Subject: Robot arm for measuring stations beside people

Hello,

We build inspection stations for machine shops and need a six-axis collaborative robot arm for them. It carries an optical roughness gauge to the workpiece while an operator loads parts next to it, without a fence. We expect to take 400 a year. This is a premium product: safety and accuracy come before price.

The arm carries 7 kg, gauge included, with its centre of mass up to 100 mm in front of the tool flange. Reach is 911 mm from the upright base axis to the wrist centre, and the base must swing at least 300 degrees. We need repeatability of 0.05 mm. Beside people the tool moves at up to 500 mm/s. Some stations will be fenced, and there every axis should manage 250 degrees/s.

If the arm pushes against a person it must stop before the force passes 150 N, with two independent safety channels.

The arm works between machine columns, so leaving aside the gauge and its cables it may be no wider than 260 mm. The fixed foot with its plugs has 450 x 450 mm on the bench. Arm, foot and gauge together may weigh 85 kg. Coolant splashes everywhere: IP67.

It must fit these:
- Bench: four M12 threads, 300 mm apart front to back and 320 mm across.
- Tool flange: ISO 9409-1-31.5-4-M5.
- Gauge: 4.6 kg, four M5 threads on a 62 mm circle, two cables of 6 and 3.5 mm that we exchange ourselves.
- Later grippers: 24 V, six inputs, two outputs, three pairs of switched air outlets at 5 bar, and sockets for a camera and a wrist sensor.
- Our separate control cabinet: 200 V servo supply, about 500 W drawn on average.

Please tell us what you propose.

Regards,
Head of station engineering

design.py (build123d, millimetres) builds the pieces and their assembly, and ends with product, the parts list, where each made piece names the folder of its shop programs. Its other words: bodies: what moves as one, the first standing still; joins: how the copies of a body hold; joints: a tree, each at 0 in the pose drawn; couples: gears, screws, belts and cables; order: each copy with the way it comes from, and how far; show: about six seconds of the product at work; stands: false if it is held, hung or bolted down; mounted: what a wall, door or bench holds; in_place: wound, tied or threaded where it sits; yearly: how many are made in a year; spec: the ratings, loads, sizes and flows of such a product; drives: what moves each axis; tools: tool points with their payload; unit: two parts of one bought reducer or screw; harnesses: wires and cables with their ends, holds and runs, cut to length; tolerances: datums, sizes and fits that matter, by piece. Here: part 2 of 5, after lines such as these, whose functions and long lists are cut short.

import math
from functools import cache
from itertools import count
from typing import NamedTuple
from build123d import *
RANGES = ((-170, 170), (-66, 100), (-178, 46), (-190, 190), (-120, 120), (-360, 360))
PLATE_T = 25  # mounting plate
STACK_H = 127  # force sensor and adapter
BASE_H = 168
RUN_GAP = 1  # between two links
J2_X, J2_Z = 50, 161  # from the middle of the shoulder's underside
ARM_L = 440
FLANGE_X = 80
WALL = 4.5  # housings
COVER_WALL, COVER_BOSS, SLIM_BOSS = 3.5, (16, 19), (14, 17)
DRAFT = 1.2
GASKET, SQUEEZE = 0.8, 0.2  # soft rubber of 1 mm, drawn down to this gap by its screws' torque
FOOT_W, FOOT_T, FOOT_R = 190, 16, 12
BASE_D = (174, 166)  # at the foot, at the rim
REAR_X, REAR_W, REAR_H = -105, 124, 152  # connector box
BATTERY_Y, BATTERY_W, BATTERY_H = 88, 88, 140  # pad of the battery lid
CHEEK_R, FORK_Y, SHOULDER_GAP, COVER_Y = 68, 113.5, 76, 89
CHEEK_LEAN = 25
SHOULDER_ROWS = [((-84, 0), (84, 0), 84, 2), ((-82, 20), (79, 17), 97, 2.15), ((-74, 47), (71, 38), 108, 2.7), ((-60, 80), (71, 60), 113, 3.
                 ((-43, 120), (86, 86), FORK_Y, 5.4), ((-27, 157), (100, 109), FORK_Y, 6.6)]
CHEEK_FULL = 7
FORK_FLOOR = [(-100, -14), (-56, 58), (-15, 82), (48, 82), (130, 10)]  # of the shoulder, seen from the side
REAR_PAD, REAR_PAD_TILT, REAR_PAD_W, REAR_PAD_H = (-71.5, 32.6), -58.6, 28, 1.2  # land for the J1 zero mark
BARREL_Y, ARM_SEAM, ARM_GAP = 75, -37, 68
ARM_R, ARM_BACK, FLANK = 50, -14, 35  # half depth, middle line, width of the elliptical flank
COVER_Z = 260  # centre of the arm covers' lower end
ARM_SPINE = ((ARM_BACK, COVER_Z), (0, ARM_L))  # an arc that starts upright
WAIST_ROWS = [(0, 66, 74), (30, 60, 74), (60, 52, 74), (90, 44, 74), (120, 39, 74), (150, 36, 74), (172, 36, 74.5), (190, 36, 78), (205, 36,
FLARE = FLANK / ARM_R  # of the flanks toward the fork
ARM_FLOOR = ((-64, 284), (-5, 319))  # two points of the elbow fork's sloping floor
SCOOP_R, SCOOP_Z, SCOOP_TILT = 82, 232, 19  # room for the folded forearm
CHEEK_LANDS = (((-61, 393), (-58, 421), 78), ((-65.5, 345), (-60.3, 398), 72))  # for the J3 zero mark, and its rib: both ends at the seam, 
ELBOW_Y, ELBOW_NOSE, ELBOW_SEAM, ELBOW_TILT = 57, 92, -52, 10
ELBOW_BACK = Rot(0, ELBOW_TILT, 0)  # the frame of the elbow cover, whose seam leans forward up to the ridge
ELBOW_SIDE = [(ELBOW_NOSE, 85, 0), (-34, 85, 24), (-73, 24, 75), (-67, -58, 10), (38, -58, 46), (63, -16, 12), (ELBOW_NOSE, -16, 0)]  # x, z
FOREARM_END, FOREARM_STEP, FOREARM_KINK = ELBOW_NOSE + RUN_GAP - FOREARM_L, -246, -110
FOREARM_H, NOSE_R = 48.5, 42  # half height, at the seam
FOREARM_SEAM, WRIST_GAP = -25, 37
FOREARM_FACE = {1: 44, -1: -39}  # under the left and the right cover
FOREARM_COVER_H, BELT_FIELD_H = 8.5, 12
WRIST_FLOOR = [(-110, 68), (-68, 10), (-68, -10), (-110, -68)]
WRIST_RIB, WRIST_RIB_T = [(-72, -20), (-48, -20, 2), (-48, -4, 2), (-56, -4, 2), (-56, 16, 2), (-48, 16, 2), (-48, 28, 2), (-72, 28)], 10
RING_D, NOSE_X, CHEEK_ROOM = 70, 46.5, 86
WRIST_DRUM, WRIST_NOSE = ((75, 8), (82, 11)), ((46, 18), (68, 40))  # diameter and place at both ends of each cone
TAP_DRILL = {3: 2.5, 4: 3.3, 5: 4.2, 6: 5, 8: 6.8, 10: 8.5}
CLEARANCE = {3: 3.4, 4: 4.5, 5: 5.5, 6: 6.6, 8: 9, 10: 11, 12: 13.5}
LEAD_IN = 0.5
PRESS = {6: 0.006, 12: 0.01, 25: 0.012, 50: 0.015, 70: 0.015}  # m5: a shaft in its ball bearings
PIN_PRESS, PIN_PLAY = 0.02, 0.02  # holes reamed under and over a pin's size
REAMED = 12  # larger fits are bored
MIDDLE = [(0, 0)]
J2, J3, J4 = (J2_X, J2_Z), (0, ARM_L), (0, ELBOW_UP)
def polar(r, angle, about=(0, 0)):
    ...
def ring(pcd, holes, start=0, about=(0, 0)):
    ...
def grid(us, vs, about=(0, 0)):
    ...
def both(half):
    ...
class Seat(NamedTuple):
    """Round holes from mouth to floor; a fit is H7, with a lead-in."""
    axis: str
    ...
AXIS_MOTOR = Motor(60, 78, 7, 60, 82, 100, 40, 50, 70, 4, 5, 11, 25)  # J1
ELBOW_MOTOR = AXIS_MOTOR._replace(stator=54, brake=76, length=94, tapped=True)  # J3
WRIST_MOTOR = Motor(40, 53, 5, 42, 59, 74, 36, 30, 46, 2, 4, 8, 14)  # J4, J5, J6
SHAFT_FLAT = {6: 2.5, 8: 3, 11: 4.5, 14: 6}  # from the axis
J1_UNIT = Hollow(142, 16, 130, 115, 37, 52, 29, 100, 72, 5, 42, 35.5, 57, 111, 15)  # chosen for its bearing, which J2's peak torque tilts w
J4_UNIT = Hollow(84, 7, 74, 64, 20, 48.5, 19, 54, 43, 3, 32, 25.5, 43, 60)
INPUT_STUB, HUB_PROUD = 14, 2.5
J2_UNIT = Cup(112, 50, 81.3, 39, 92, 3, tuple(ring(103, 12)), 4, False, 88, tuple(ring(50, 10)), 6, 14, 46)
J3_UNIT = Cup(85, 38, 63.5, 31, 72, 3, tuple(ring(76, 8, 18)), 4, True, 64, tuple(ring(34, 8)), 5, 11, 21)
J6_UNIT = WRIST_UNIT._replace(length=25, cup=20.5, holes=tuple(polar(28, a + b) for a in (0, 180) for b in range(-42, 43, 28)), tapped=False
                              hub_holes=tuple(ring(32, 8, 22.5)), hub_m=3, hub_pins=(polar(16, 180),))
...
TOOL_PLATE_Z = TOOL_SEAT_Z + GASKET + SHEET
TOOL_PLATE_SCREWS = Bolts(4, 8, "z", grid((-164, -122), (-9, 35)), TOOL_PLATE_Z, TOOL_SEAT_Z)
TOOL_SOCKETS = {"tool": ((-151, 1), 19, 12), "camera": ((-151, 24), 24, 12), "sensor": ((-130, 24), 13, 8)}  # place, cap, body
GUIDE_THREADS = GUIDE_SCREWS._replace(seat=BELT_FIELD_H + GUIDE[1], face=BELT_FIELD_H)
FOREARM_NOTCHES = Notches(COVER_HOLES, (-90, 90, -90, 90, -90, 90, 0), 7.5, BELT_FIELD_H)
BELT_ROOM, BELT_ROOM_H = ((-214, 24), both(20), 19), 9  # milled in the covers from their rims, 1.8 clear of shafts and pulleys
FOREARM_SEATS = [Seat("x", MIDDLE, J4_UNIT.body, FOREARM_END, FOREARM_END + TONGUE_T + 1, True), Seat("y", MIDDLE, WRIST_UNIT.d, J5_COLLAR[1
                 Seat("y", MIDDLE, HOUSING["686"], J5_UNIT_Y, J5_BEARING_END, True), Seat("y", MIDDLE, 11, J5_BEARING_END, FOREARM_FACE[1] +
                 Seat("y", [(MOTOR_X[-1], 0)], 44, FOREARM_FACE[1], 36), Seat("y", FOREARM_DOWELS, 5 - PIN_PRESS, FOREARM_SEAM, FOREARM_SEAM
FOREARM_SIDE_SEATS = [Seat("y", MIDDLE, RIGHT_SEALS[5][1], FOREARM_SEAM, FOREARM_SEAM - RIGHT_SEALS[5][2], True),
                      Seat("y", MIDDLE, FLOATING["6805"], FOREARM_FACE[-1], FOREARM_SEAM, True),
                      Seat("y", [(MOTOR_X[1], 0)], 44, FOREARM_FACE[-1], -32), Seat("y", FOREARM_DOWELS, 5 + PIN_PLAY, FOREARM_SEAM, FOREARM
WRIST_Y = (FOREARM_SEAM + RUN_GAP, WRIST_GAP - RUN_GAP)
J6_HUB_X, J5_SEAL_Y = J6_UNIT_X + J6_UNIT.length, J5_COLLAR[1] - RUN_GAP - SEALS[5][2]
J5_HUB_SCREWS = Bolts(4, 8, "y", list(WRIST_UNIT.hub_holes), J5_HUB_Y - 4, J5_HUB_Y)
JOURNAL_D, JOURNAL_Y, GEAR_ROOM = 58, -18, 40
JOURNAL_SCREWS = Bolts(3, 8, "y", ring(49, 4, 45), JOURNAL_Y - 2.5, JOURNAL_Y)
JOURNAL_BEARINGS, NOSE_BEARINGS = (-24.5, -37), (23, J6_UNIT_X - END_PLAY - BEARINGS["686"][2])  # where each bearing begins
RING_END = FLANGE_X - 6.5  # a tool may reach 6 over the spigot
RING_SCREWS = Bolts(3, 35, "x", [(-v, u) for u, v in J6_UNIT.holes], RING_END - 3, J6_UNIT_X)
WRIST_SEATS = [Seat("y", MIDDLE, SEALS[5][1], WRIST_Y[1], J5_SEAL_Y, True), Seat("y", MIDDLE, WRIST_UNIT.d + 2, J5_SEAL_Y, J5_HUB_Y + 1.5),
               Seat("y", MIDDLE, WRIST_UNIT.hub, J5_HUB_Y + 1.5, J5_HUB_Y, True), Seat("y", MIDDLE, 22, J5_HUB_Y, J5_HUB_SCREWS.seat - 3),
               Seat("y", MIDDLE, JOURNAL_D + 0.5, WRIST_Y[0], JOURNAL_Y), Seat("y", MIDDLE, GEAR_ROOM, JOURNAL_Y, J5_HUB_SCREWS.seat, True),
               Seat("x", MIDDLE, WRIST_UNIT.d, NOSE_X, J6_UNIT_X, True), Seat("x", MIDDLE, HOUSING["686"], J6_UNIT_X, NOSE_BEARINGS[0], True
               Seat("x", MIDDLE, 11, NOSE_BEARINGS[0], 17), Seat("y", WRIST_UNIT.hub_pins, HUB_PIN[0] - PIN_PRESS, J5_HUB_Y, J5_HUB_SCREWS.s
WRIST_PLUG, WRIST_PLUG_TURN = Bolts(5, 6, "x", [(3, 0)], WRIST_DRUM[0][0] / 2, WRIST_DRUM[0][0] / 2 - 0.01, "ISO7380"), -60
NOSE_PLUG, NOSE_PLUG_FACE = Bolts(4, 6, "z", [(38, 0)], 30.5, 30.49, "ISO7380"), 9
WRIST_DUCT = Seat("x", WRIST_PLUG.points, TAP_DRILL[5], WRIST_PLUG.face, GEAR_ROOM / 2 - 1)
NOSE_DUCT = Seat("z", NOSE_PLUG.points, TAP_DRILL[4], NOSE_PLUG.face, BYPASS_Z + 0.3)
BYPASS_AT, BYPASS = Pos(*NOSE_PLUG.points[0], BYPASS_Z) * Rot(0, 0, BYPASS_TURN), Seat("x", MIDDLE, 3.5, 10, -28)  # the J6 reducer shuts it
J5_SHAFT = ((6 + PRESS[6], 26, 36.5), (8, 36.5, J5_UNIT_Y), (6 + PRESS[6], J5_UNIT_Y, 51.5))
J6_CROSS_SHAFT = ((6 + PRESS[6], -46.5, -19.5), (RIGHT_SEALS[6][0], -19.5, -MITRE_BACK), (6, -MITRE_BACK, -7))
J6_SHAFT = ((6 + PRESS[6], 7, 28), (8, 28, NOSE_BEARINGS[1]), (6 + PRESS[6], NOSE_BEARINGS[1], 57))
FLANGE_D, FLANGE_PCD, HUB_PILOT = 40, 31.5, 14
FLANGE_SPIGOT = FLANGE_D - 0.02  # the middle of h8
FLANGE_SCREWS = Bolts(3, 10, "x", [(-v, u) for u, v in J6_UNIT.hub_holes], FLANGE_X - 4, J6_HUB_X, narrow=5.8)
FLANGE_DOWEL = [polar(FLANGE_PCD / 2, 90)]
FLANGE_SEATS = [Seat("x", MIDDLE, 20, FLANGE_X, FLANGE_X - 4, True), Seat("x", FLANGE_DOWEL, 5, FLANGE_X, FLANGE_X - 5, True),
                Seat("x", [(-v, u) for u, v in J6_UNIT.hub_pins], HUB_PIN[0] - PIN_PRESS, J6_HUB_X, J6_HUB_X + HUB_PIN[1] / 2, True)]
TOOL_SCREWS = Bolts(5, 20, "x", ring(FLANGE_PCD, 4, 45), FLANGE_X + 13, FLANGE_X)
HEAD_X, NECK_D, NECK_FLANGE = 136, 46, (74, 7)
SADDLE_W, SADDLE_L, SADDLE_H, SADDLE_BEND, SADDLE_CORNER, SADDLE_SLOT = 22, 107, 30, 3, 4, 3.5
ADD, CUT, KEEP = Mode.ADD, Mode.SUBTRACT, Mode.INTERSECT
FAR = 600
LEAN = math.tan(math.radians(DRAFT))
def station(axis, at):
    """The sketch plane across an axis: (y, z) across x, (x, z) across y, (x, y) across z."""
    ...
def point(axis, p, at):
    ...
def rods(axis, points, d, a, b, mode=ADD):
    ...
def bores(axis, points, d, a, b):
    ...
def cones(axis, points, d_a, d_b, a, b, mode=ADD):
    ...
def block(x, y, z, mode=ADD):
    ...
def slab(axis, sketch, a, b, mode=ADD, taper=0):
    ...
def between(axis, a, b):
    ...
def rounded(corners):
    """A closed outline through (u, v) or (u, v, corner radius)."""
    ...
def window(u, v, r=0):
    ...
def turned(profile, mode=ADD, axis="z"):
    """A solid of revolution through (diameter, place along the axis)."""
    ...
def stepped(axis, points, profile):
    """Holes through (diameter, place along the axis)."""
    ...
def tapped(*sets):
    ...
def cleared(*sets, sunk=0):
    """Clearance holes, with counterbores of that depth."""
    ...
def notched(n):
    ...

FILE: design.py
def seats(holes):
    for s in holes:
        way = math.copysign(1, s.floor - s.mouth)
        mouth = [(s.d + 2 * LEAD_IN, s.mouth), (s.d, s.mouth + way * LEAD_IN)] if s.fit else [(s.d, s.mouth - way * 0.01)]
        drill = round(s.d - 0.2, 1)
        past = [(drill, s.floor), (drill, s.floor + way)] if s.fit and s.d <= REAMED else []  # the drill goes past the reamer
        add(stepped(s.axis, s.points, [*mouth, (s.d, s.floor), *past]), mode=CUT, clean=False)


def groove_outline(g):
    with BuildLine() as path:
        CenterArc(g.about, g.r, g.ends[0], g.ends[1] - g.ends[0])
    with BuildSketch() as outline:
        SlotArc(path.wire(), g.pin + GROOVE_PLAY)
    return outline.sketch


def groove(g):
    slab(g.axis, groove_outline(g), g.mouth, g.floor, CUT)


def slot(at, d, turn):
    """A hole drawn out along the belt, to tighten it."""
    with BuildSketch() as outline:
        with Locations(at):
            SlotCenterToCenter(2 * BELT_TRAVEL, d, rotation=turn)
    return outline.sketch


def hexagon(flats):
    return rounded([polar(flats / math.sqrt(3), 60 * k) for k in range(6)])


def less_bosses(outline, points, r, blend):
    """An outline that goes round the screw bosses at its edge."""
    with BuildSketch() as room:
        add(outline)
        offset(amount=-blend)
        with Locations(*points):
            Circle(r + blend, mode=CUT)
        offset(amount=blend)
    return room.sketch


def outline_at(shape, axis, at):
    """The outline of a body where a seam cuts it."""
    cut = shape & (station(axis, at) * Face.make_rect(3 * FAR, 3 * FAR))
    face = Face(station(axis, at).to_local_coords(cut.faces().sort_by(SortBy.AREA)[-1]).outer_wire())
    return face if face.normal_at().Z > 0 else -face


def gasket(axis, outer, inner, screws, *others):
    """It lies on the face in which the screws' threads begin."""
    with BuildPart() as part:
        slab(axis, outer, screws.face + screws.way * SQUEEZE / 2, screws.face - screws.way * (GASKET + SQUEEZE / 2))
        slab(axis, inner, screws.face - 2, screws.face + 2, CUT)
        for b in (screws, *others):
            bores(axis, b.points, CLEARANCE[b.m], screws.face - 2, screws.face + 2)
    return part.part


# ---------------------------------------------------------------- skins: each link's outer body, or with an inset the room inside it
@cache
def base_skin():
    with BuildPart() as skin:
        slab("z", window(both(FOOT_W / 2), both(FOOT_W / 2), FOOT_R), 0, FOOT_T, taper=2)
        cones("z", MIDDLE, *BASE_D, FOOT_T, BASE_H)
        fillet([e for e in skin.edges().filter_by(GeomType.CIRCLE) if abs(e.radius - BASE_D[0] / 2) < 0.01], 4)
        slab("z", window((REAR_X - 5, -40), both(REAR_W / 2 + 2), 5), 0, REAR_H, taper=DRAFT)
        slab("z", window(both(BATTERY_W / 2 + 2), (50, BATTERY_Y + 5), 4), 0, BATTERY_H, taper=DRAFT)
    return skin.part


def cheek_section(rear, front, half, full, inset):
    """The front and the rear half of a superellipse across the shoulder."""
    rear, front = point("y", rear, 0), point("y", front, 0)
    middle, out = (rear + front) / 2, (front - rear).normalized()
    depth, halves = (front - rear).length / 2 - inset, []
    for way in (1, -1):
        rays = [polar(1, a) for a in range(-90, 91, 10)]
        spots = [middle + (out * (way * depth * c) + Vector(0, (half - inset) * s, 0)) / (abs(c) ** full + abs(s) ** full) ** (1 / full) for c, s in rays]
        step = out * (way * depth * math.radians(10))
        halves.append(Edge.make_spline(spots, [step, -step], parameters=list(range(len(spots))), scale=False))
    return halves


@cache
def shoulder_skin(inset=0):
    top = (polar(CHEEK_R, 180 - CHEEK_LEAN, J2), polar(CHEEK_R, -CHEEK_LEAN, J2), FORK_Y, CHEEK_FULL)
    front = cheek_section(*top, inset)[0]
    with BuildPart() as skin:
        add(Solid.make_loft([Wire(cheek_section(*row, inset)) for row in (*SHOULDER_ROWS, top)]))
        revolve(Face(Wire([front, Edge.make_line(front @ 1, front @ 0)])), Axis(point("y", J2, 0), (0, -1, 0)), 180, clean=False)
    return skin.part


@cache
def shoulder_gap(grow=0):
    """The room between the shoulder's cheeks."""
    floor = [(x, z - grow * k, r) for (x, z), k, r in zip(FORK_FLOOR, (2, 1.6, 1, 1, 1.4), (0, 70, 70, 14, 0))]
    with BuildPart() as gap:
        slab("y", rounded([*floor, (130, 260), (-100, 260)]), -SHOULDER_GAP - grow, SHOULDER_GAP + grow)
        fillet([e for e in gap.edges().group_by(Axis.Y)[-1] if e.center().Z < 100], 9 + grow)
    return gap.part


def arm_draft(side, y):
    """How far the arm's faces stand out at y; they draw toward the covers from the seam of the two halves."""
    return LEAN * (COVER_Y - ARM_SEAM) * (side * COVER_Y - y) / (side * COVER_Y - ARM_SEAM)


def waist_section(side, z, front, half, inset):
    rear, y = ARM_BACK - ARM_R + inset, side * (half - FLANK)
    front, root, edge = front - inset, arm_draft(side, ARM_SEAM), arm_draft(side, y)
    crown, middle = side * (half - 1.2 * inset), (front + rear) / 2
    corners = [(rear - edge, y, z), (rear - root, ARM_SEAM, z), (front + root, ARM_SEAM, z), (front + edge, y, z)]
    flanks = [[corners[3], (front + edge, crown, z), (middle, crown, z)], [(middle, crown, z), (rear - edge, crown, z), corners[0]]]
    return Wire([*(Edge.make_line(a, b) for a, b in zip(corners, corners[1:])), *(Edge.make_bezier(*f, weights=[1, math.sqrt(0.5), 1]) for f in flanks)])


def arm_outline(r):
    """The side view of the elbow cheeks and their covers."""
    with BuildLine() as spine:
        TangentArc(*ARM_SPINE, tangent=(0, 1))
    with BuildSketch() as outline:
        SlotArc(spine.wire(), 2 * r)
    return outline.sketch


@cache
def arm_skin(side, inset=0):
    """The left (1) or right (-1) half of the upper arm, before the fork is cut."""
    flare = [(z, ARM_BACK + ARM_R, COVER_Y + FLANK - FLARE * (COVER_Z - z)) for z in (220, 235, 248, COVER_Z)]
    root = arm_draft(side, ARM_SEAM)
    with BuildPart() as cheek:
        slab("y", arm_outline(ARM_R + root - inset), ARM_SEAM, side * COVER_Y, taper=math.degrees(math.atan(root / abs(side * COVER_Y - ARM_SEAM))))
        between("z", COVER_Z, FAR)
    with BuildPart() as skin:
        add(Solid.make_loft([waist_section(side, *row, inset) for row in WAIST_ROWS + flare]))
        between("y", -side * FAR, side * COVER_Y)
        add(cheek.part, clean=False)
        cones("y", MIDDLE, 2 * (CHEEK_R + root - inset), 2 * (CHEEK_R - inset), ARM_SEAM, side * (BARREL_Y - inset))
        for low, high, y in CHEEK_LANDS if side > 0 and not inset else ():
            slab("y", rounded([low, high, (-40, high[1]), (-40, low[1])]), ARM_SEAM, y, taper=DRAFT)
    return skin.part.clean()


@cache
def arm_gap(grow=0):
    """The room between the elbow cheeks, and the scoop below it."""
    (x0, z0), (x1, z1) = ARM_FLOOR
    floor = [(x, z0 + (x - x0) * (z1 - z0) / (x1 - x0) - 1.15 * grow) for x in (-85, 85)]
    with BuildPart() as gap:
        slab("y", rounded([*floor, (85, 520), (-85, 520)]), -ARM_GAP - grow, ARM_GAP + grow)
        fillet([e for e in gap.edges() if abs(e.center().X) < 1 and e.center().Z < ARM_L], 10 + grow)
        scoop = Pos(ARM_BACK + ARM_R, 0, SCOOP_Z) * Rot(0, -SCOOP_TILT, 0) * Pos(SCOOP_R, 0, -25) * Solid.make_cylinder(SCOOP_R + grow, 190)
        add(scoop & Solid.make_box(170, 2 * (ARM_GAP - 4 + grow), FAR, Plane((-85, 4 - ARM_GAP - grow, 0))))
    return gap.part


@cache
def arm_cover_skin(inset=0):
    with BuildPart() as skin:
        slab("y", arm_outline(ARM_R - inset), COVER_Y + GASKET, FORK_Y - inset, taper=8)
        fillet(skin.edges().group_by(Axis.Y)[-1], 23 - inset)
    return skin.part


@cache
def elbow_skin(inset=0):
    side = rounded([(x + 12 * (x == ELBOW_NOSE), z, r) for x, z, r in ELBOW_SIDE])
    side = Face(side.face().outer_wire().offset_2d(-inset)) if inset else side
    with BuildPart() as skin:
        slab("y", side, 0, ELBOW_Y - inset, taper=DRAFT)
        fillet([e for e in skin.edges().group_by(Axis.Y)[-1] if e.center().X < ELBOW_NOSE + 2], 8 - inset)
        slab("z", rounded([(62, ELBOW_Y + 0.5 - inset), (110, ELBOW_Y - 8 - inset), (110, 70), (62, 70)]), -80, 100, CUT)  # narrows to the forearm
        if not inset:  # the boss toward each cheek
            feet = [(ELBOW_Y - 10, rounded([(-66, -55, 47), (66, -55, 65), (66, 82, 47), (-66, 82, 74)])), (ARM_GAP - RUN_GAP, window((-54, 55), (-52, 62), 45))]
            loft([(station("y", y) * s).face() for y, s in feet], ruled=True, clean=False)
        between("x", -FAR, ELBOW_NOSE)
        mirror(about=Plane.XZ)
    return skin.part


def forearm_outline(inset, end=FOREARM_END, r=0):
    """The forearm from the side: parallel, then tapering into the round nose."""
    reach = math.hypot(FOREARM_KINK, FOREARM_H)
    touch = math.degrees(math.atan2(FOREARM_H, FOREARM_KINK) - math.acos(NOSE_R / reach))
    (x, z), h = polar(NOSE_R - inset, touch), FOREARM_H - inset
    kink = x - (h - z) * math.tan(math.radians(touch))
    with BuildSketch() as outline:
        with BuildLine():
            Polyline((x, z), (kink, h), (end, h), (end, -h), (kink, -h), (x, -z))
            ThreePointArc((x, -z), (NOSE_R - inset, 0), (x, z))
        make_face()
        fillet([v for v in outline.vertices() if abs(v.X - kink) < 0.01], 400 - inset)
        if r:
            fillet(outline.vertices().group_by(Axis.X)[0], r)
    return outline.sketch


@cache
def forearm_skin(side, inset=0):
    """The forearm (1) or its right side (-1), before the fork is cut."""
    face = FOREARM_FACE[side]
    with BuildPart() as skin:
        slab("y", forearm_outline(inset, FOREARM_END - 5), FOREARM_SEAM, face + side * (GASKET + FOREARM_COVER_H - inset), taper=DRAFT if side > 0 else 7)
        fillet([e for e in skin.edges().group_by(Axis.Y)[-(side > 0)] if e.center().X > FOREARM_END], 8 - inset)
        between("x", FOREARM_END, FAR)
        block((FOREARM_STEP - inset, FAR), (face - side * inset, side * FAR), both(FAR), CUT)
    return skin.part


@cache
def wrist_gap(grow=0):
    floor = [(x - 1.2 * grow, z, 15 * (abs(z) < 20)) for x, z in WRIST_FLOOR]
    with BuildPart() as gap:
        slab("y", rounded([*floor, (62, -68), (62, 68)]), FOREARM_SEAM - 20, WRIST_GAP + grow)
        fillet([e for e in gap.edges().group_by(Axis.Y)[-1] if e.center().X < -60], 5)
    return gap.part


@cache
def forearm_cover_skin():
    """Its rim lies on y = 0."""
    with BuildPart() as skin:
        slab("y", forearm_outline(1.8, FOREARM_STEP + 1.5, 4), 0, FOREARM_COVER_H, taper=10)
        fillet(skin.edges().group_by(Axis.Y)[-1], 2.4)
        slab("y", rounded([(-222, -34, 30), (31, -29, 28), (31, 29, 28), (-222, 34, 30)]), FOREARM_COVER_H, BELT_FIELD_H, taper=50)
    return skin.part


@cache
def wrist_skin():
    right, left = WRIST_Y
    with BuildPart() as skin:
        turned([(0, WRIST_NOSE[0][1]), *WRIST_NOSE, (WRIST_NOSE[1][0], NOSE_X), (0, NOSE_X)], axis="x")
        bores("y", MIDDLE, CHEEK_ROOM, right, -FAR)  # clears the right cheek
        turned([(0, right), (WRIST_DRUM[0][0], right), *WRIST_DRUM, (WRIST_DRUM[1][0], left), (0, left)], axis="y")
    return skin.part.clean()


# ---------------------------------------------------------------- mounting plate and force sensor
def plate_outline():
    return window(PLATE_X, both(PLATE_Y), 10)


def make_mounting_plate():
    with BuildPart() as part:
        slab("z", plate_outline(), -PLATE_T, 0)
        cleared(FLOOR_BOLTS, sunk=14)
        tapped(PLATE_THREADS)
        seats([pin_holes(TOE_PINS, 0, -1)])
    return part.part


def sensor_outline():
    """The eight-sided plate with its three feet."""
    corners = []
    for a in range(0, 360, 45):
        if a in FEET:
            half = [(SENSOR_FLATS / 2, FOOT_HALF, 10), (FOOT_TIP - 5, FOOT_HALF, 0), (FOOT_TIP, FOOT_HALF - 5, 0)]
            corners += [(*polar(s * v, a + 90, polar(u, a)), r) for s in (-1, 1) for u, v, r in half[::-s]]
        corners.append(polar(SENSOR_FLATS / 2 / math.cos(math.pi / 8), a + 22.5))
    return rounded(corners)


def foot_band(angle, reach):
    return Rot(0, 0, angle) * window(reach, both(70))


def sensor_window(side):
    """Half a window, beside a post."""
    return window(sorted((side * POST_W / 2, side * WINDOW_END)), WINDOW_Z, WINDOW_R)


def make_sensor_body():
    with BuildPart() as part:
        slab("z", sensor_outline(), 0, SENSOR_Z[1])
        with BuildSketch() as belly:  # only the feet touch the plate
            Circle(FOOT_TIP + 10)
            add([foot_band(a, (FOOT_NECK[1], FOOT_TIP + 20)) for a in FEET], mode=CUT)
        extrude(belly.sketch, amount=SENSOR_Z[0], mode=CUT)
        for a in FEET:
            slab("z", foot_band(a, FOOT_NECK), 0, NECK_Z, CUT)
            slab("z", foot_band(a, (TOE, FOOT_TIP + 1)), TOE_Z, SENSOR_Z[1], CUT)
        for d, top in SENSOR_STEPS:
            rods("z", MIDDLE, d, SENSOR_Z[1], top)
        bores("z", MIDDLE, SENSOR_MOUTH, CHAMBER_Z[0], STACK_H)
        bores("z", MIDDLE, CHAMBER_D, *CHAMBER_Z)
        bores("z", MIDDLE, *MOUTH_REBATE, STACK_H)
        for root, z in zip(GUARD_ROOTS, GUARD_RING_Z):
            add(Pos(0, 0, z - GUARD_GROOVE / 2) * sleeve(root, GUARD_D, GUARD_GROOVE), mode=CUT)
        for axis in "xy":
            for side in both(1):
                slab(axis, sensor_window(side), -100, 100, CUT)
        cleared(SENSOR_BOLTS)
        seats([pin_holes(TOE_PINS, 0, 1)])
        tapped(ADAPTER_BOLTS, STANDOFFS, BLOCK_SCREWS, GUARD_SCREWS)
    return part.part.clean()


GUARD_OUTSIDE = [(GUARD_D - 1, GUARD_Z[1]), (GUARD_D, GUARD_Z[1] - 0.5), (GUARD_D, GUARD_FLANGE[1]), (GUARD_FLANGE[0] - 1, GUARD_FLANGE[1]),
                 (GUARD_FLANGE[0], GUARD_FLANGE[1] - 0.5), (GUARD_FLANGE[0], GUARD_Z[0])]
GUARD_INSIDE = [(GUARD_BORES[0] + 2, GUARD_Z[0]), (GUARD_BORES[0], GUARD_Z[0] + 1 / RAMP), (GUARD_BORES[0], GUARD_STEP_Z),
                (GUARD_BORES[1], GUARD_STEP_Z + 1 / RAMP), (GUARD_BORES[1], GUARD_Z[1])]


def guard_notch():
    """The gap in the flange for the socket block."""
    return less_bosses(Pos(0, SOCKET[0]) * window((BLOCK_X[0], -60), both(GUARD_NOTCH / 2)), MIDDLE, BLOCK_BED - 0.1, 4.2)


def make_sensor_guard():
    angle, d = GUARD_HOLE
    with BuildPart() as part:
        turned(GUARD_OUTSIDE + GUARD_INSIDE)
        slab("z", guard_notch(), GUARD_Z[0], GUARD_FLANGE[1], CUT)
        cleared(GUARD_SCREWS)
        with Locations(Rot(0, 0, angle)):
            bores("x", [(0, SOCKET[1])], d, 0, GUARD_D)
    return part.part


def block_outline():
    """Its hollow face is bedded on the guard, round the cable hole."""
    with BuildSketch() as outline:
        add(window(BLOCK_X, (SOCKET[0] - BLOCK_W / 2, SOCKET[0] + BLOCK_W / 2)))
        Circle(BLOCK_BED, mode=CUT)
        fillet(outline.vertices().group_by(Axis.X)[0], 2)
    return outline.sketch


def make_socket_block():
    with BuildPart() as part:
        slab("z", block_outline(), SENSOR_Z[1], BLOCK_TOP)
        seats(BLOCK_SEATS)
        cleared(BLOCK_SCREWS, sunk=5)
        tapped(SOCKET_SCREWS)
    return part.part


def make_sensor_board():
    with BuildPart() as part:
        rods("z", MIDDLE, BOARD_D, 0, BOARD_T)
        bores("z", STANDOFFS.points, 3.2, 0, BOARD_T)
    return part.part


def adapter_outline():
    w, c = ADAPTER_W / 2, ADAPTER_W / 2 - ADAPTER_CORNER
    return rounded([(w, -c), (w, c), (c, w), (-c, w), (-w, c), (-w, -c), (-c, -w), (c, -w)])


def make_adapter():
    with BuildPart() as part:
        block(both(ADAPTER_W / 2), both(ADAPTER_W / 2), (ADAPTER_Z, STACK_H))
        chamfer(part.edges().group_by(Axis.Z)[-1], ADAPTER_BEVEL)
        slab("z", adapter_outline(), ADAPTER_Z, STACK_H, KEEP)
        seats(ADAPTER_SEATS)
        turned([(0, SKIRT_Z), (MOUTH_SPIGOT - 0.6, SKIRT_Z), (MOUTH_SPIGOT, SKIRT_Z + 0.3), (MOUTH_SPIGOT, SENSOR_TOP), (0, SENSOR_TOP)])
        cleared(ADAPTER_BOLTS)
        tapped(FOOT_THREADS, *ADAPTER_THREADS)
    return part.part


# ---------------------------------------------------------------- base
@cache
def base_room():
    """Inside of the base."""
    roof = DECK - DECK_T - 1.5
    with BuildPart() as room:
        cones("z", MIDDLE, BASE_D[0] - 2 * WALL, BASE_D[1] - 2 * WALL + 1, -1, roof)
        slab("z", window(*REAR_ROOM), -1, roof)
        for s in (1, -1):  # pads of the motor plate
            slab("z", window((22, 58), (s * 35, s * 90), 5), PAD_Z - 1.5, roof, CUT)
        slab("z", window((-51, -41), (9, 90), 4), BASE_PAD_Z, roof, CUT)  # and of the cable bracket
        bores("z", J1_POST, J1_GROOVE.pin + 10, POST_SEATS[1].floor - 7, roof)  # keeps the stop post's hole blind
    return room.part


BASE_PADS = [[(18, s * 30, 10), (62, s * 30, 10), (58, s * 51, 10), (18, s * 51, 10)] for s in (1, -1)]


def bottom_outline(land):
    """The opening under the base, with a land of that width round it."""
    (rear, front), (right, left), r = REAR_ROOM
    with BuildSketch() as outline:
        Circle(BASE_D[0] / 2 - WALL + land)
        add(window((rear - land, front), (right - land, left + land), r + 1.5 * land))
    return outline.sketch


def make_base():
    with BuildPart() as part:
        add(base_skin())
        add(base_room(), mode=CUT, clean=False)
        block((-FAR, REAR_X), both(FAR), both(FAR), CUT)
        block(both(FAR), (BATTERY_Y, FAR), (LID_LEDGE, FAR), CUT)
        for pad in BASE_PADS:
            slab("z", rounded(pad), PAD_Z - 2, PAD_Z, CUT)
        slab("x", window(*PANEL_WINDOW), REAR_X, REAR_X + REAR_WALL + 1, CUT)
        slab("z", bottom_outline(BOTTOM_LAND + 0.5), -1, BOTTOM_Z, CUT)
        slab("y", window(*BATTERY_WINDOW), BATTERY_Y, BATTERY_DEEP, CUT)
        seats(BASE_SEATS)
        groove(J1_GROOVE)
        seats(POST_SEATS)
        cleared(FOOT_BOLTS, sunk=3)
        cleared(J1_HUB_SCREWS)
        tapped(J1_PLATE_SCREWS, BASE_BRACKET_SCREWS, PANEL_SCREWS, LID_SCREWS, CASE_SCREWS, BOTTOM_SCREWS, *REAR_THREADS)
    return part.part


def make_bottom_cover():
    with BuildPart() as part:
        slab("z", bottom_outline(BOTTOM_LAND), BOTTOM_SCREWS.seat, BOTTOM_SCREWS.seat + SHEET)
        cleared(BOTTOM_SCREWS)
    return part.part


def make_bottom_gasket():
    return gasket("z", bottom_outline(BOTTOM_LAND), bottom_outline(0), BOTTOM_SCREWS)


def panel_outline():
    return window(both(PANEL_Y), PANEL_Z, 4)


def make_connector_panel():
    with BuildPart() as part:
        slab("x", panel_outline(), PANEL_X, PANEL_X + PLATE_THICK)
        slab("x", Pos(*INLET) * window(both(INLET_CUT[0] / 2), both(INLET_CUT[1] / 2), 2), PANEL_X - 1, REAR_X, CUT)
        bores("x", [AIR_INLET], UNION_D + 0.5, PANEL_X - 1, REAR_X)
        cleared(PANEL_SCREWS)
        tapped(INLET_SCREWS, EARTH_SCREW, BOND_SCREWS)
    return part.part


def make_panel_gasket():
    return gasket("x", panel_outline(), window(*PANEL_WINDOW), PANEL_SCREWS)


def lid_outline():
    return window(both(LID[0] / 2), (BATTERY_MID - LID[1] / 2, BATTERY_MID + LID[1] / 2), 7)


def make_battery_lid():
    with BuildPart() as part:
        slab("y", lid_outline(), LID_Y, LID_Y + LID_T)
        chamfer(part.edges().group_by(Axis.Y)[-1], LID_BEVEL)
        cleared(LID_SCREWS, sunk=3)
    return part.part


def make_battery_gasket():
    return gasket("y", lid_outline(), window(*BATTERY_WINDOW), LID_SCREWS, CASE_SCREWS)

def motor_plate(motor, outline, bore, slots=(), slot_d=0):
    with BuildPart() as part:
        slab("z", outline, 0, PLATE_THICK)
        bores("z", MIDDLE, bore, 0, PLATE_THICK)
        bores("z", ring(motor.pcd, motor.holes, 45), motor.m, 0, PLATE_THICK)
        for at in slots:
            slab("z", slot(at, slot_d, 0), 0, PLATE_THICK, CUT)
    return part.part


def make_j1_motor_plate():
    half = [(29, 28, 4), (11, 49, 4), (-22, 49, 4), (-29.5, 30, 4)]
    return motor_plate(AXIS_MOTOR, rounded(half + [(x, -y, r) for x, y, r in half[::-1]]), AXIS_MOTOR.spigot + 0.3, J1_PLATE_HOLES, CLEARANCE[5])


def make_j3_clamp_plate():
    with BuildPart() as part:
        slab("z", window(both(ELBOW_MOTOR.frame / 2), both(ELBOW_MOTOR.frame / 2), 10), 0, PLATE_THICK)
        bores("z", MIDDLE, 38, 0, PLATE_THICK)
        for angle in range(45, 360, 90):  # open notches for the motor's screws
            slab("z", slot(polar(ELBOW_MOTOR.pcd / 2 + BELT_TRAVEL, angle), CLEARANCE[ELBOW_MOTOR.m], angle), 0, PLATE_THICK, CUT)
    return part.part


def make_wrist_motor_plate():
    return motor_plate(WRIST_MOTOR, window(both(SMALL_PLATE[0]), both(SMALL_PLATE[1]), 6), WRIST_MOTOR.spigot + 0.3,
                       grid(both(SMALL_SLOTS[0]), both(SMALL_SLOTS[1])), CLEARANCE[3])


def tube_profile(unit, beyond):
    """It lines the spinning input shaft and its pulley."""
    d, bore, top, end = unit.bore - 2, unit.bore - 4.5, unit.length + TUBE_FLANGE, -INPUT_STUB - beyond
    return [(bore + 1, end), (d, end), (d, unit.length), (unit.tube_pcd + 9, unit.length), (unit.tube_pcd + 9, top), (bore + 4, top), (bore, top - 2), (bore, end + 0.5)]


J1_TUBE, J4_TUBE = tube_profile(J1_UNIT, J1_PULLEY_L + 5), tube_profile(J4_UNIT, J4_PULLEY_L + 4)


def cable_tube(unit, profile):
    with BuildPart() as part:
        turned(profile)
        bores("z", ring(unit.tube_pcd, 3), CLEARANCE[3], unit.length, unit.length + TUBE_FLANGE)
    return part.part


def make_j1_cable_tube():
    return cable_tube(J1_UNIT, J1_TUBE)


def make_j4_cable_tube():
    return cable_tube(J4_UNIT, J4_TUBE)


def tie_slot(tip, width=TIE_SLOT[1]):
    """A cable tie passes through it and round the end of the leg."""
    return window(both(TIE_SLOT[0] / 2), (tip - TIE_BRIDGE - width, tip - TIE_BRIDGE), 0.8)


def make_cable_bracket():
    with BuildPart() as part:
        slab("y", rounded([(0, 0, BEND_R + SHEET), (BRACKET_FOOT, 0), (BRACKET_FOOT, SHEET), (SHEET, SHEET, BEND_R), (SHEET, BRACKET_H), (0, BRACKET_H)]), *both(BRACKET_W / 2))
        bores("z", grid(BRACKET_HOLES, (0,)), CLEARANCE[3], 0, SHEET)
        slab("x", tie_slot(BRACKET_H), -1, 3, CUT)
    return part.part


# ---------------------------------------------------------------- shoulder
@cache
def rear_pad():
    """It stands on the fork's floor, and runs out at its rear edge."""
    with BuildPart() as pad:
        with BuildSketch(Pos(point("y", REAR_PAD, 0)) * Rot(0, REAR_PAD_TILT, 0)):
            with Locations((-REAR_PAD_W / 2, 0)):
                SlotCenterToCenter(REAR_PAD_W, REAR_PAD_W)
        extrude(amount=REAR_PAD_H, both=True)
    return pad.part


def pin_boss(groove, angle):
    """It keeps the stop pin's hole blind."""
    seat = groove.pin_seat(angle)
    bores(seat.axis, seat.points, groove.pin + 10, seat.mouth, seat.floor + 6)


def j1_flange_outline(play=0):
    """The J1 reducer's flange goes round the stop pin's boss."""
    return less_bosses(Face(Wire.make_circle(J1_UNIT.d / 2 + play)), J1_GROOVE.pin_seat(J1_PIN).points, 9.5 - play, 7)


@cache
def shoulder_room():
    """Inside of the shoulder."""
    with BuildPart() as room:
        add(shoulder_skin(WALL))
        add(shoulder_gap(WALL), mode=CUT, clean=False)
        block(both(FAR), (-SHOULDER_GAP + CHEEK_WALL, FAR), (SHOULDER_FLOOR, J2_Z), KEEP)
        bores("y", [J2], 2 * CHEEK_R + 4, -FAR, FAR)
    return room.part.solids().sort_by(SortBy.VOLUME)[-1]


@cache
def shoulder_body():
    with BuildPart() as body:
        add(shoulder_skin())
        for side in both(1):
            cones("y", LUGS, LUG_D + 4, LUG_D, side * 70, side * LUG_Y)
    return body.part


def make_shoulder():
    with BuildPart() as part:
        add(shoulder_body())
        between("y", -SHOULDER_GAP, FAR)
        add(shoulder_gap() - rear_pad(), mode=CUT, clean=False)
        add(shoulder_room(), mode=CUT, clean=False)
        slab("y", window(*CHEEK_WINDOW), -SHOULDER_GAP - 1, -SHOULDER_GAP + CHEEK_WALL + 1, CUT)
        slab("z", j1_flange_outline(0.5), -1, J1_UNIT.flange, CUT)
        seats(SHOULDER_SEATS)
        cleared(J2_HUB_SCREWS)
        tapped(J1_CASE_SCREWS, CAP_SCREWS, CHEEK_SCREWS, LUG_THREADS[0])
    return part.part


def make_shoulder_cheek():
    with BuildPart() as part:
        add(shoulder_body())
        between("y", -COVER_Y, -SHOULDER_GAP)
        rods("y", [J2], CHEEK_BOSS, -COVER_Y, J2_JOURNAL_END)
        slab("y", window(*CHEEK_WINDOW), -COVER_Y - 1, 0, CUT)
        seats([*CHEEK_SEATS, J2_GROOVE.buffer_seat])
        groove(J2_GROOVE)
        cleared(CHEEK_SCREWS, sunk=7)
        tapped(SHOULDER_COVER_SCREWS, CHEEK_BRACKET_SCREWS, CHEEK_CLIP_SCREW, CHEEK_EARTH_SCREW, LUG_THREADS[1])
    return part.part


@cache
def shoulder_cover_room():
    with BuildPart() as room:
        add(shoulder_skin(COVER_WALL + 0.5))
        between("y", -FAR, -COVER_Y + 4)
        cones("y", SHOULDER_COVER_SCREWS.points[:2], *SLIM_BOSS, -COVER_Y + 5, -FORK_Y, CUT)  # beside the J2 bearing
        cones("y", SHOULDER_COVER_SCREWS.points[2:], *COVER_BOSS, -COVER_Y + 5, -FORK_Y, CUT)
    return room.part


def make_shoulder_cover():
    with BuildPart() as part:
        add(shoulder_skin())
        between("y", -FAR, -COVER_Y - GASKET)
        add(shoulder_cover_room(), mode=CUT, clean=False)
        notched(SHOULDER_NOTCHES)
    return part.part


def make_shoulder_gasket():
    return gasket("y", *(outline_at(body, "y", -COVER_Y - GASKET) for body in (shoulder_skin(), shoulder_cover_room())), SHOULDER_COVER_SCREWS)


CAP_PROFILE = [(0, CAP_Y), (CAP_D, CAP_Y), (CAP_D, FORK_Y - 1), (CAP_D - 2, FORK_Y), (0, FORK_Y)]


def make_j2_cap():
    with BuildPart() as part:
        with Locations(point("y", J2, 0)):
            add(Solid.revolve(Face(Wire.make_polygon([(d / 2, y, 0) for d, y in CAP_PROFILE])), 360, Axis.Y))
        cleared(CAP_SCREWS, sunk=3)
        tapped(CAP_PLUG)
    return part.part


def make_cap_gasket():
    return gasket("y", *(Pos(*J2) * Face(Wire.make_circle(d / 2)) for d in (CAP_D, CAP_ROOM)), CAP_SCREWS)


# ---------------------------------------------------------------- upper arm
@cache
def cheek_pocket():
    """The room for the belt or the harness, under an arm cover."""
    return less_bosses(arm_outline(POCKET_R), ARM_COVER_HOLES, 5.5, 5)


@cache
def arm_room(side):
    """Inside of an arm half."""
    with BuildPart() as room:
        add(arm_skin(side, WALL))
        block(both(FAR), (side * (J3_UNIT_Y - 1.5), side * FAR), (205, FAR), CUT)
        add(arm_gap(WALL), mode=CUT, clean=False)
        deep = ARM_SEAM + 16 if side > 0 else -FAR
        bores("y", WAIST_SCREWS.points + BARREL_SCREWS.points + CROTCH_SCREW.points, 16, ARM_SEAM - side, deep)
        bores("y", ARM_DOWELS, 13, ARM_SEAM - side, deep)
        if side > 0:
            bores("y", MIDDLE, J2_UNIT.d + 24, J2_MOTOR_Y - 1.5, FAR)  # drum of the reducer
            slab("y", Pos(*ARM_HOLD[0]) * window((-23, 1), both(6), 5), ARM_PAD_Y, BARREL_Y, CUT)  # pad of the cable bracket
        else:
            pin_boss(J2_GROOVE, J2_PIN)
    return room.part.solids().sort_by(SortBy.VOLUME)[-1]


J3_MOTOR_SLOTS = [(J3_MOTOR, ELBOW_MOTOR.spigot + 0.2), *((p, CLEARANCE[5]) for p in ring(ELBOW_MOTOR.pcd, 4, 45, J3_MOTOR))]


def make_upper_arm():
    with BuildPart() as part:
        add(arm_skin(1))
        add(arm_gap(), mode=CUT, clean=False)
        add(arm_room(1), mode=CUT, clean=False)
        slab("y", cheek_pocket(), POCKET_Y, COVER_Y + 1, CUT)
        slab("y", window(*J3_MOTOR_SEAT), J3_UNIT_Y - 2, J3_UNIT_Y, CUT)
        for at, d in J3_MOTOR_SLOTS:
            slab("y", slot(at, d, 90), J3_UNIT_Y - 1, POCKET_Y + 1, CUT)
        seats(ARM_SEATS)
        cleared(J3_CASE_SCREWS)
        tapped(J2_CASE_SCREWS, J2_MOTOR_SCREWS, ARM_COVER_SCREWS[1], WAIST_SCREWS, BARREL_SCREWS, CROTCH_SCREW, ARM_BRACKET_SCREWS)
        with Locations(CHEEK_PLUG_AT):
            tapped(CHEEK_PLUG)
    return part.part


def journal_steps(joint, bearing, end):
    """Diameter and end of the sleeve's seat, and of the bearing's."""
    bore, _, width = BEARINGS[bearing]
    return (TRACK_BORES[joint] + TRACK_PRESS, end + width + 0.5), (bore + PRESS[bore], end)


def journal_profile(steps, root):
    (seat, step), (d, end) = steps
    return [(d - 2 * LEAD_IN, end), (d, end + LEAD_IN), (d, step), (seat - 2 * SEAT_EDGE, step), (seat, step + SEAT_EDGE), (seat, root)]


def journal(steps, root):
    turned([(0, steps[1][1]), *journal_profile(steps, root), (0, root)], axis="y")


J2_JOURNAL, J3_JOURNAL, SEAT_EDGE = journal_steps(2, "6814", J2_JOURNAL_END), journal_steps(3, "6810", J3_JOURNAL_END), 0.3


def track_profiles(joint):
    """A wear sleeve's outside, from the end that meets the lip, and its bore, from the end that goes on first."""
    bore, d = TRACK_BORES[joint], RIGHT_SEALS[joint][0]
    return [(d - 2 * LEAD_IN, TRACK_L), (d, TRACK_L - LEAD_IN / RAMP), (d, 0)], [(bore + 2 * LEAD_IN, 0), (bore, LEAD_IN), (bore, TRACK_L)]


def wear_sleeve(joint):
    outside, inside = track_profiles(joint)
    with BuildPart() as part:
        turned(outside + inside)
    return part.part


def make_j2_wear_sleeve():
    return wear_sleeve(2)


def make_j3_wear_sleeve():
    return wear_sleeve(3)


def make_j5_wear_sleeve():
    return wear_sleeve(5)


def make_arm_side():
    with BuildPart() as part:
        add(arm_skin(-1))
        journal(J2_JOURNAL, -BARREL_Y + 2)
        add(arm_gap(), mode=CUT, clean=False)
        add(arm_room(-1), mode=CUT, clean=False)
        slab("y", cheek_pocket(), CABLE_FLOOR, -COVER_Y - 1, CUT)
        slab("y", window(*ARM_WINDOW), CABLE_FLOOR - 1, -66, CUT)
        seats([*ARM_SIDE_SEATS, J3_GROOVE.buffer_seat])
        groove(J3_GROOVE)
        cleared(WAIST_SCREWS, BARREL_SCREWS, sunk=35)
        cleared(CROTCH_SCREW, sunk=3)
        tapped(ARM_COVER_SCREWS[-1], WINDOW_CLIP_SCREW, CHEEK_THREAD)
    return part.part


@cache
def arm_cover_room():
    with BuildPart() as room:
        add(arm_cover_skin(COVER_WALL))
        cones("y", ARM_COVER_HOLES, *COVER_BOSS, COVER_Y, FORK_Y, CUT)
    return room.part


@cache
def make_left_arm_cover():
    with BuildPart() as part:
        add(arm_cover_skin())
        add(arm_cover_room(), mode=CUT, clean=False)
        notched(ARM_NOTCHES[1])
    return part.part


def make_right_arm_cover():
    left = make_left_arm_cover()
    with BuildPart() as part:
        add(left)
        mirror(about=Plane.XZ, mode=Mode.REPLACE)
    return part.part


def make_arm_gasket():
    return gasket("y", arm_outline(ARM_R - 0.3), cheek_pocket(), ARM_COVER_SCREWS[1])


def shaft_profile(steps):
    (d0, start, _), (d1, _, end) = steps[0], steps[-1]
    corners = [(d, at) for d, a, b in steps for at in (a, b)]
    if steps == J6_CROSS_SHAFT:  # its collar is led into a lip seal
        d, at = corners[2]
        corners[2:3] = [(d - 0.6, at), (d, at + 0.3 / RAMP)]
    return [(0, start), (d0 - 0.8, start), (d0, start + 0.4), *corners[1:-1], (d1, end - 0.4), (d1 - 0.8, end), (0, end)]


SHAFT_FLATS = {J3_SHAFT: (18.4, 12.7), J5_SHAFT: (10.4, 7), J6_CROSS_SHAFT: (7.5, 9), J6_SHAFT: (9, 12)}  # length of the flat at each end


def input_shaft(steps):
    (d0, start, _), (d1, _, end) = steps[0], steps[-1]
    with BuildPart() as part:
        turned(shaft_profile(steps))
        block((SHAFT_FLAT[round(d0)], 20), both(20), (start, start + SHAFT_FLATS[steps][0]), CUT)
        block((SHAFT_FLAT[round(d1)], 20), both(20), (end - SHAFT_FLATS[steps][1], end), CUT)
    return part.part


def make_j3_input_shaft():
    return input_shaft(J3_SHAFT)


def make_j5_input_shaft():
    return input_shaft(J5_SHAFT)


def make_j6_cross_shaft():
    return input_shaft(J6_CROSS_SHAFT)


def make_j6_input_shaft():
    return input_shaft(J6_SHAFT)


# ---------------------------------------------------------------- elbow
ELBOW_PAD = ((-44.5, 23), (-31, 17), 8.5)
SADDLE_LAND = (SADDLE_SCREWS.points[0][0] - SADDLE_W / 2 - 1, ELBOW_NOSE + 1)


@cache
def elbow_mouth():
    """Inside of the elbow housing with the bosses of the cover's screws, in the cover's frame."""
    with BuildPart() as room:
        add(ELBOW_BACK.inverse() * elbow_skin(WALL))
        between("x", ELBOW_SEAM - 4, FAR)
        slab("x", window(both(38), (36, 56.5), 3), ELBOW_SEAM - 4, ELBOW_SEAM + 6)  # leaves no feather edge at the seam
        for y, z in ELBOW_COVER_SCREWS.points:
            slab("x", window((y - math.copysign(6, y), 2 * y), (z - math.copysign(6, z), 2 * z), 6), ELBOW_SEAM - 5, ELBOW_SEAM + 12, CUT)
    return room.part


@cache
def elbow_room():
    """Inside of the elbow housing."""
    front = J4_HUB_SCREWS.seat - 1
    with BuildPart() as room:
        add(ELBOW_BACK * elbow_mouth())
        between("x", -FAR, front)
        bores("y", MIDDLE, J3_UNIT.d + 14, J3_HUB_SCREWS.seat - 1, FAR)  # drum of the reducer
        pin_boss(J3_GROOVE, J3_PIN)
        for y, z in (((-60, -33), (-45, 9)), ((10.5, 60), (-45, 8))):  # pads of the motor plate
            slab("x", window(y, z, 3), PAD_X - 1.5, front + 1, CUT)
        slab("x", window((-60, -27.5), (29, 48), 3), BRACKET_PAD_X, front + 1, CUT)  # and of the cable bracket
    return room.part.solids().sort_by(SortBy.VOLUME)[-1]


def make_elbow_housing():
    with BuildPart() as part:
        add(elbow_skin())
        journal(J3_JOURNAL, -ELBOW_Y)
        with Locations(ELBOW_BACK):
            between("x", ELBOW_SEAM, FAR)
            tapped(ELBOW_COVER_SCREWS)
        add(elbow_room(), mode=CUT, clean=False)
        slab("x", window(*ELBOW_PAD), PAD_X - 2, PAD_X, CUT)
        block(SADDLE_LAND, both(FAR), (SADDLE_Z, FAR), CUT)
        seats(ELBOW_SEATS)
        cleared(J3_HUB_SCREWS, J4_HUB_SCREWS)
        tapped(J4_PLATE_SCREWS, ELBOW_BRACKET_SCREWS, SADDLE_SCREWS, ELBOW_PLUG)
    return part.part


@cache
def elbow_cover_room():
    with BuildPart() as room:
        add(ELBOW_BACK.inverse() * elbow_skin(WALL))
        slab("x", window(both(47), (-50, 47), 14), ELBOW_SEAM + 3, -80, KEEP, taper=3)
    return room.part


def make_elbow_cover():
    with BuildPart() as part:
        add(ELBOW_BACK.inverse() * elbow_skin())
        block((-FAR, ELBOW_SEAM - GASKET), both(FAR), ELBOW_COVER_Z, KEEP)
        add(elbow_cover_room(), mode=CUT, clean=False)
        notched(ELBOW_NOTCHES)
    return part.part


def make_elbow_gasket():
    return gasket("x", window(both(56.3), ELBOW_COVER_Z, 10), window(both(49), (-51, 48), 14), ELBOW_COVER_SCREWS)


# ---------------------------------------------------------------- forearm
VALVE_SEAT, VALVE_MOUTH = ((VALVE_X[0] - 3, VALVE_X[1] + 1.5), (16, VALVE_Z[1] + 2), 4.5), -16


@cache
def wrist_rib():
    with BuildPart() as rib:
        slab("z", rounded(WRIST_RIB), *both(WRIST_RIB_T / 2))
    return rib.part


@cache
def ring_scoops():
    """Room in the right cheek for the end ring, at both ends of J5."""
    with BuildSketch() as way:
        with Locations((0, -10)):
            SlotCenterToCenter(20, RING_D + 2, rotation=90)
    with BuildPart() as scoops:
        extrude((Rot(0, -RANGES[4][1] - OVERTRAVEL, 0) * (station("x", 20) * way.sketch)).face(), amount=RING_END - 17)
        bores("y", MIDDLE, 2 * NOSE_R + 0.6, -FAR, FAR)
        between("y", -FAR, FOREARM_SEAM + 3)
        mirror(about=Plane.XY)
    return scoops.part


@cache
def forearm_room(side):
    """Inside of the forearm or its right side."""
    with BuildPart() as room:
        add(forearm_skin(side, WALL))
        between("x", FOREARM_END + TONGUE_T, -96)
        deep = FOREARM_SEAM + 13 if side > 0 else -FAR
        bores("y", SIDE_SCREWS.points + FOREARM_DOWELS, 14, FOREARM_SEAM - side, deep)
        bores("y", FOREARM_COVER_HOLES, 12, FOREARM_FACE[side] - 11 * side, side * FAR)
        if side > 0:
            block((MOTOR_X[1] - 28, MOTOR_X[1] + 28), (FOREARM_PAD_Y + 0.5, FAR), both(FAR), CUT)  # round the motor
            slab("y", Pos(*FOREARM_HOLD[0]) * window(both(6), (-23, 1), 5), FOREARM_PAD_Y, 60, CUT)  # and of the cable bracket
            block((-170, -113), (-18, FAR), (TOOL_SEAT_Z - 5.5, FAR), CUT)  # under the connector plate
            bores("z", TOOL_PLATE_SCREWS.points, 11, TOOL_DEEP + 0.5, FAR)  # keeps its threads blind
            block((VALVE_X[0] + 2, VALVE_X[1] + 1.5), (VALVE_Y[1] - 1.5, FAR), (VALVE_Z[0] - 1, FAR), CUT)  # the rail under the air ports
        else:
            block((MOTOR_X[-1] - 28, 0), (FOREARM_SEAM - 1.5, -FAR), both(FAR), CUT)  # round the motor
    return room.part.solids().sort_by(SortBy.VOLUME)[-1]


def make_forearm():
    with BuildPart() as part:
        add(forearm_skin(1))
        block((FOREARM_END, FOREARM_END + TONGUE_T), (TONGUE_Y, FOREARM_SEAM + 1), both(TONGUE_Z))
        add(wrist_gap() - wrist_rib(), mode=CUT)
        rods("y", MIDDLE, *J5_COLLAR, J5_UNIT_Y)
        add(forearm_room(1), mode=CUT, clean=False)
        slab("y", window(*VALVE_SEAT), VALVE_MOUTH, VALVE_Y[1], CUT)
        slab("y", window(*MOTOR_RECESS[1]), MOTOR_Y[1], FOREARM_FACE[1] + 1, CUT)
        slab("y", window(*MOTOR_WINDOW[1]), FOREARM_PAD_Y - 1, MOTOR_Y[1] + 1, CUT)
        slab("z", window(*TOOL_RECESS), TOOL_SEAT_Z, FOREARM_H + 1, CUT)
        slab("z", window(*TOOL_WINDOW), TOOL_DEEP, FOREARM_H, CUT)
        seats(FOREARM_SEATS)
        cleared(J5_CASE_SCREWS, sunk=4)
        for land in PORT_LANDS:
            slab("z", window(*land), AIR_PORTS.seat, FOREARM_H + 1, CUT)
        bores("z", AIR_PORTS.points, TAP_DRILL[AIR_PORTS.m], DUCT_Z - DUCT_D, AIR_PORTS.drill_end)
        for duct, (_, y) in zip(DUCTS, AIR_PORTS.points):
            bores("y", [duct], DUCT_D, VALVE_Y[1], y)
        tapped(J4_CASE_SCREWS, WRIST_PLATE_SCREWS[1], FOREARM_COVER_SCREWS[1], SIDE_SCREWS, FORK_SCREWS, FOREARM_BRACKET_SCREWS, VALVE_SCREWS,
               AIR_PORTS, TOOL_PLATE_SCREWS)
    return part.part


TONGUE_NOTCH = ((FOREARM_END - 12, FOREARM_END + TONGUE_T + 8), both(TONGUE_Z + TONGUE_PLAY), 6.5)


def make_forearm_side():
    with BuildPart() as part:
        add(forearm_skin(-1))
        add(forearm_room(-1), mode=CUT, clean=False)
        add(ring_scoops(), mode=CUT, clean=False)
        slab("y", window(*TONGUE_NOTCH), TONGUE_Y - TONGUE_PLAY, 0, CUT)
        slab("y", window(*MOTOR_RECESS[-1]), MOTOR_Y[-1], FOREARM_FACE[-1] - 1, CUT)
        slab("y", window(*MOTOR_WINDOW[-1]), 0, MOTOR_Y[-1] - 1, CUT)
        seats(FOREARM_SIDE_SEATS)
        cleared(SIDE_SCREWS, FORK_SCREWS, sunk=12)
        tapped(WRIST_PLATE_SCREWS[-1], FOREARM_COVER_SCREWS[-1])
    return part.part


@cache
def forearm_cover_opening():
    return less_bosses(forearm_outline(7, FOREARM_STEP + 6.5), FOREARM_COVER_HOLES, 6.5, 4)

@cache
def forearm_cover_room():
    with BuildPart() as room:
        slab("y", forearm_cover_opening(), -3, FOREARM_COVER_H - COVER_WALL, taper=3)
        cones("y", GUIDE_THREADS.points, 9, 10.5, GUIDE_THREADS.drill_end - 3.5, BELT_FIELD_H, CUT)  # keeps the guide's threads blind
    return room.part


def make_forearm_cover():
    with BuildPart() as part:
        add(forearm_cover_skin())
        add(forearm_cover_room(), mode=CUT, clean=False)
        slab("y", window(*BELT_ROOM), 0, BELT_ROOM_H, CUT)
        notched(FOREARM_NOTCHES)
        tapped(GUIDE_THREADS)
    return part.part


def make_forearm_gasket():
    return gasket("y", forearm_outline(2, FOREARM_STEP + 1.5, 4), forearm_cover_opening(), FOREARM_COVER_SCREWS[1])


def make_tool_plate():
    with BuildPart() as part:
        slab("z", window(*TOOL_PLATE, 3), TOOL_PLATE_Z - SHEET, TOOL_PLATE_Z)
        cleared(TOOL_PLATE_SCREWS)
        for at, _, body in TOOL_SOCKETS.values():
            bores("z", [at], body + 0.3, TOOL_SEAT_Z, TOOL_PLATE_Z)
    return part.part


def make_tool_gasket():
    return gasket("z", window(*TOOL_PLATE, 3), window(*TOOL_WINDOW), TOOL_PLATE_SCREWS)


# ---------------------------------------------------------------- wrist
def make_wrist_housing():
    with BuildPart() as part:
        add(wrist_skin())
        seats([*WRIST_SEATS, NOSE_DUCT])
        cleared(J5_HUB_SCREWS)
        bores("z", NOSE_PLUG.points, NOSE_PLUG_FACE, NOSE_PLUG.seat, FAR)
        tapped(JOURNAL_SCREWS, RING_SCREWS, NOSE_PLUG)
        with Locations(Rot(0, WRIST_PLUG_TURN, 0)):
            tapped(WRIST_PLUG)
            seats([WRIST_DUCT])
        with Locations(BYPASS_AT):
            seats([BYPASS])
    return part.part


J5_SHOULDER = FOREARM_SEAM - SEAL_ROOM
JOURNAL_OUTSIDE = [*journal_profile(journal_steps(5, "6805", -37), WRIST_Y[0]),
                   (JOURNAL_D, WRIST_Y[0]), (JOURNAL_D, JOURNAL_Y), (GEAR_ROOM - 0.03, JOURNAL_Y), (GEAR_ROOM - 0.03, -16.5), (GEAR_ROOM - 1, -16)]
GEAR_SEAL_D, GEAR_SEAL_Y = RIGHT_SEALS[6][1], -19.2
JOURNAL_INSIDE = [(14, -37), (HOUSING["686"], -36.5), (HOUSING["686"], -32), (11, -32), (11, JOURNAL_BEARINGS[0]), (HOUSING["686"], JOURNAL_BEARINGS[0]),
                  (HOUSING["686"], GEAR_SEAL_Y - 0.3), (13.6, GEAR_SEAL_Y), (GEAR_SEAL_D, GEAR_SEAL_Y), (GEAR_SEAL_D, -16.3), (GEAR_SEAL_D + 0.6, -16)]


def make_wrist_journal():
    with BuildPart() as part:
        turned(JOURNAL_OUTSIDE + JOURNAL_INSIDE[::-1], axis="y")
        cleared(JOURNAL_SCREWS, sunk=4)
    return part.part


RING_START, RING_LIP, RING_GROOVE = NOSE_X + 0.3, J6_HUB_X - J6_UNIT.proud, (61, 63, RING_D - 2)
RING_OUTSIDE = [(RING_D - 1, RING_START), (RING_D, RING_START + 0.5), (RING_D, RING_END - 2), (RING_D - 4, RING_END)]
NOSE_RING, NOSE_RING_SEAT = (63, 1.5), (67, NOSE_X + 1.15)  # O-ring between the nose and the end ring; diameter and floor of its seat
RING_INSIDE = [(NOSE_RING_SEAT[0], RING_START), NOSE_RING_SEAT, (J6_UNIT.d + 0.6, NOSE_RING_SEAT[1]), (J6_UNIT.d, NOSE_RING_SEAT[1] + 0.3),
               (J6_UNIT.d, RING_LIP), (44, RING_LIP), (44, RING_END - SEALS[6][2]),
               (SEALS[6][1], RING_END - SEALS[6][2]), (SEALS[6][1], RING_END - 0.3), (SEALS[6][1] + 0.6, RING_END)]


def make_end_ring():
    with BuildPart() as part:
        turned(RING_OUTSIDE + RING_INSIDE[::-1], axis="x")
        a, b, d = RING_GROOVE
        turned([(d, a), (RING_D + 1, a), (RING_D + 1, b), (d, b)], CUT, "x")
        cleared(RING_SCREWS._replace(face=RING_LIP), sunk=4)
    return part.part


FLANGE_PILOT = Seat("x", MIDDLE, HUB_PILOT - 0.02, J6_HUB_X - 1.6, J6_HUB_X)
FLANGE_OUTSIDE = [(HUB_PILOT - 0.8, J6_HUB_X - 2), (FLANGE_PILOT.d, FLANGE_PILOT.mouth), (FLANGE_PILOT.d, J6_HUB_X), (FLANGE_SPIGOT, J6_HUB_X),
                  (FLANGE_SPIGOT, FLANGE_X - 0.5), (FLANGE_D - 1, FLANGE_X)]


def make_tool_flange():
    with BuildPart() as part:
        turned([(0, J6_HUB_X - 2), *FLANGE_OUTSIDE, (0, FLANGE_X)], axis="x")
        seats(FLANGE_SEATS)
        cleared(FLANGE_SCREWS, sunk=5)
        tapped(TOOL_SCREWS)
    return part.part


NECK_PILOT = Seat("x", MIDDLE, 19.97, FLANGE_X - 2.5, FLANGE_X)
NECK_OUTSIDE = [(19, FLANGE_X - 3), (NECK_PILOT.d, NECK_PILOT.mouth), (NECK_PILOT.d, FLANGE_X), (NECK_D, FLANGE_X), (NECK_D, HEAD_X - NECK_FLANGE[1]),
                (NECK_FLANGE[0], HEAD_X - NECK_FLANGE[1]), (NECK_FLANGE[0], HEAD_X - 0.5), (NECK_FLANGE[0] - 1, HEAD_X)]
NECK_SEATS = [Seat("x", FLANGE_DOWEL, 5 - PIN_PRESS, FLANGE_X, FLANGE_X + 6, True)]  # the dowel stays with the tool
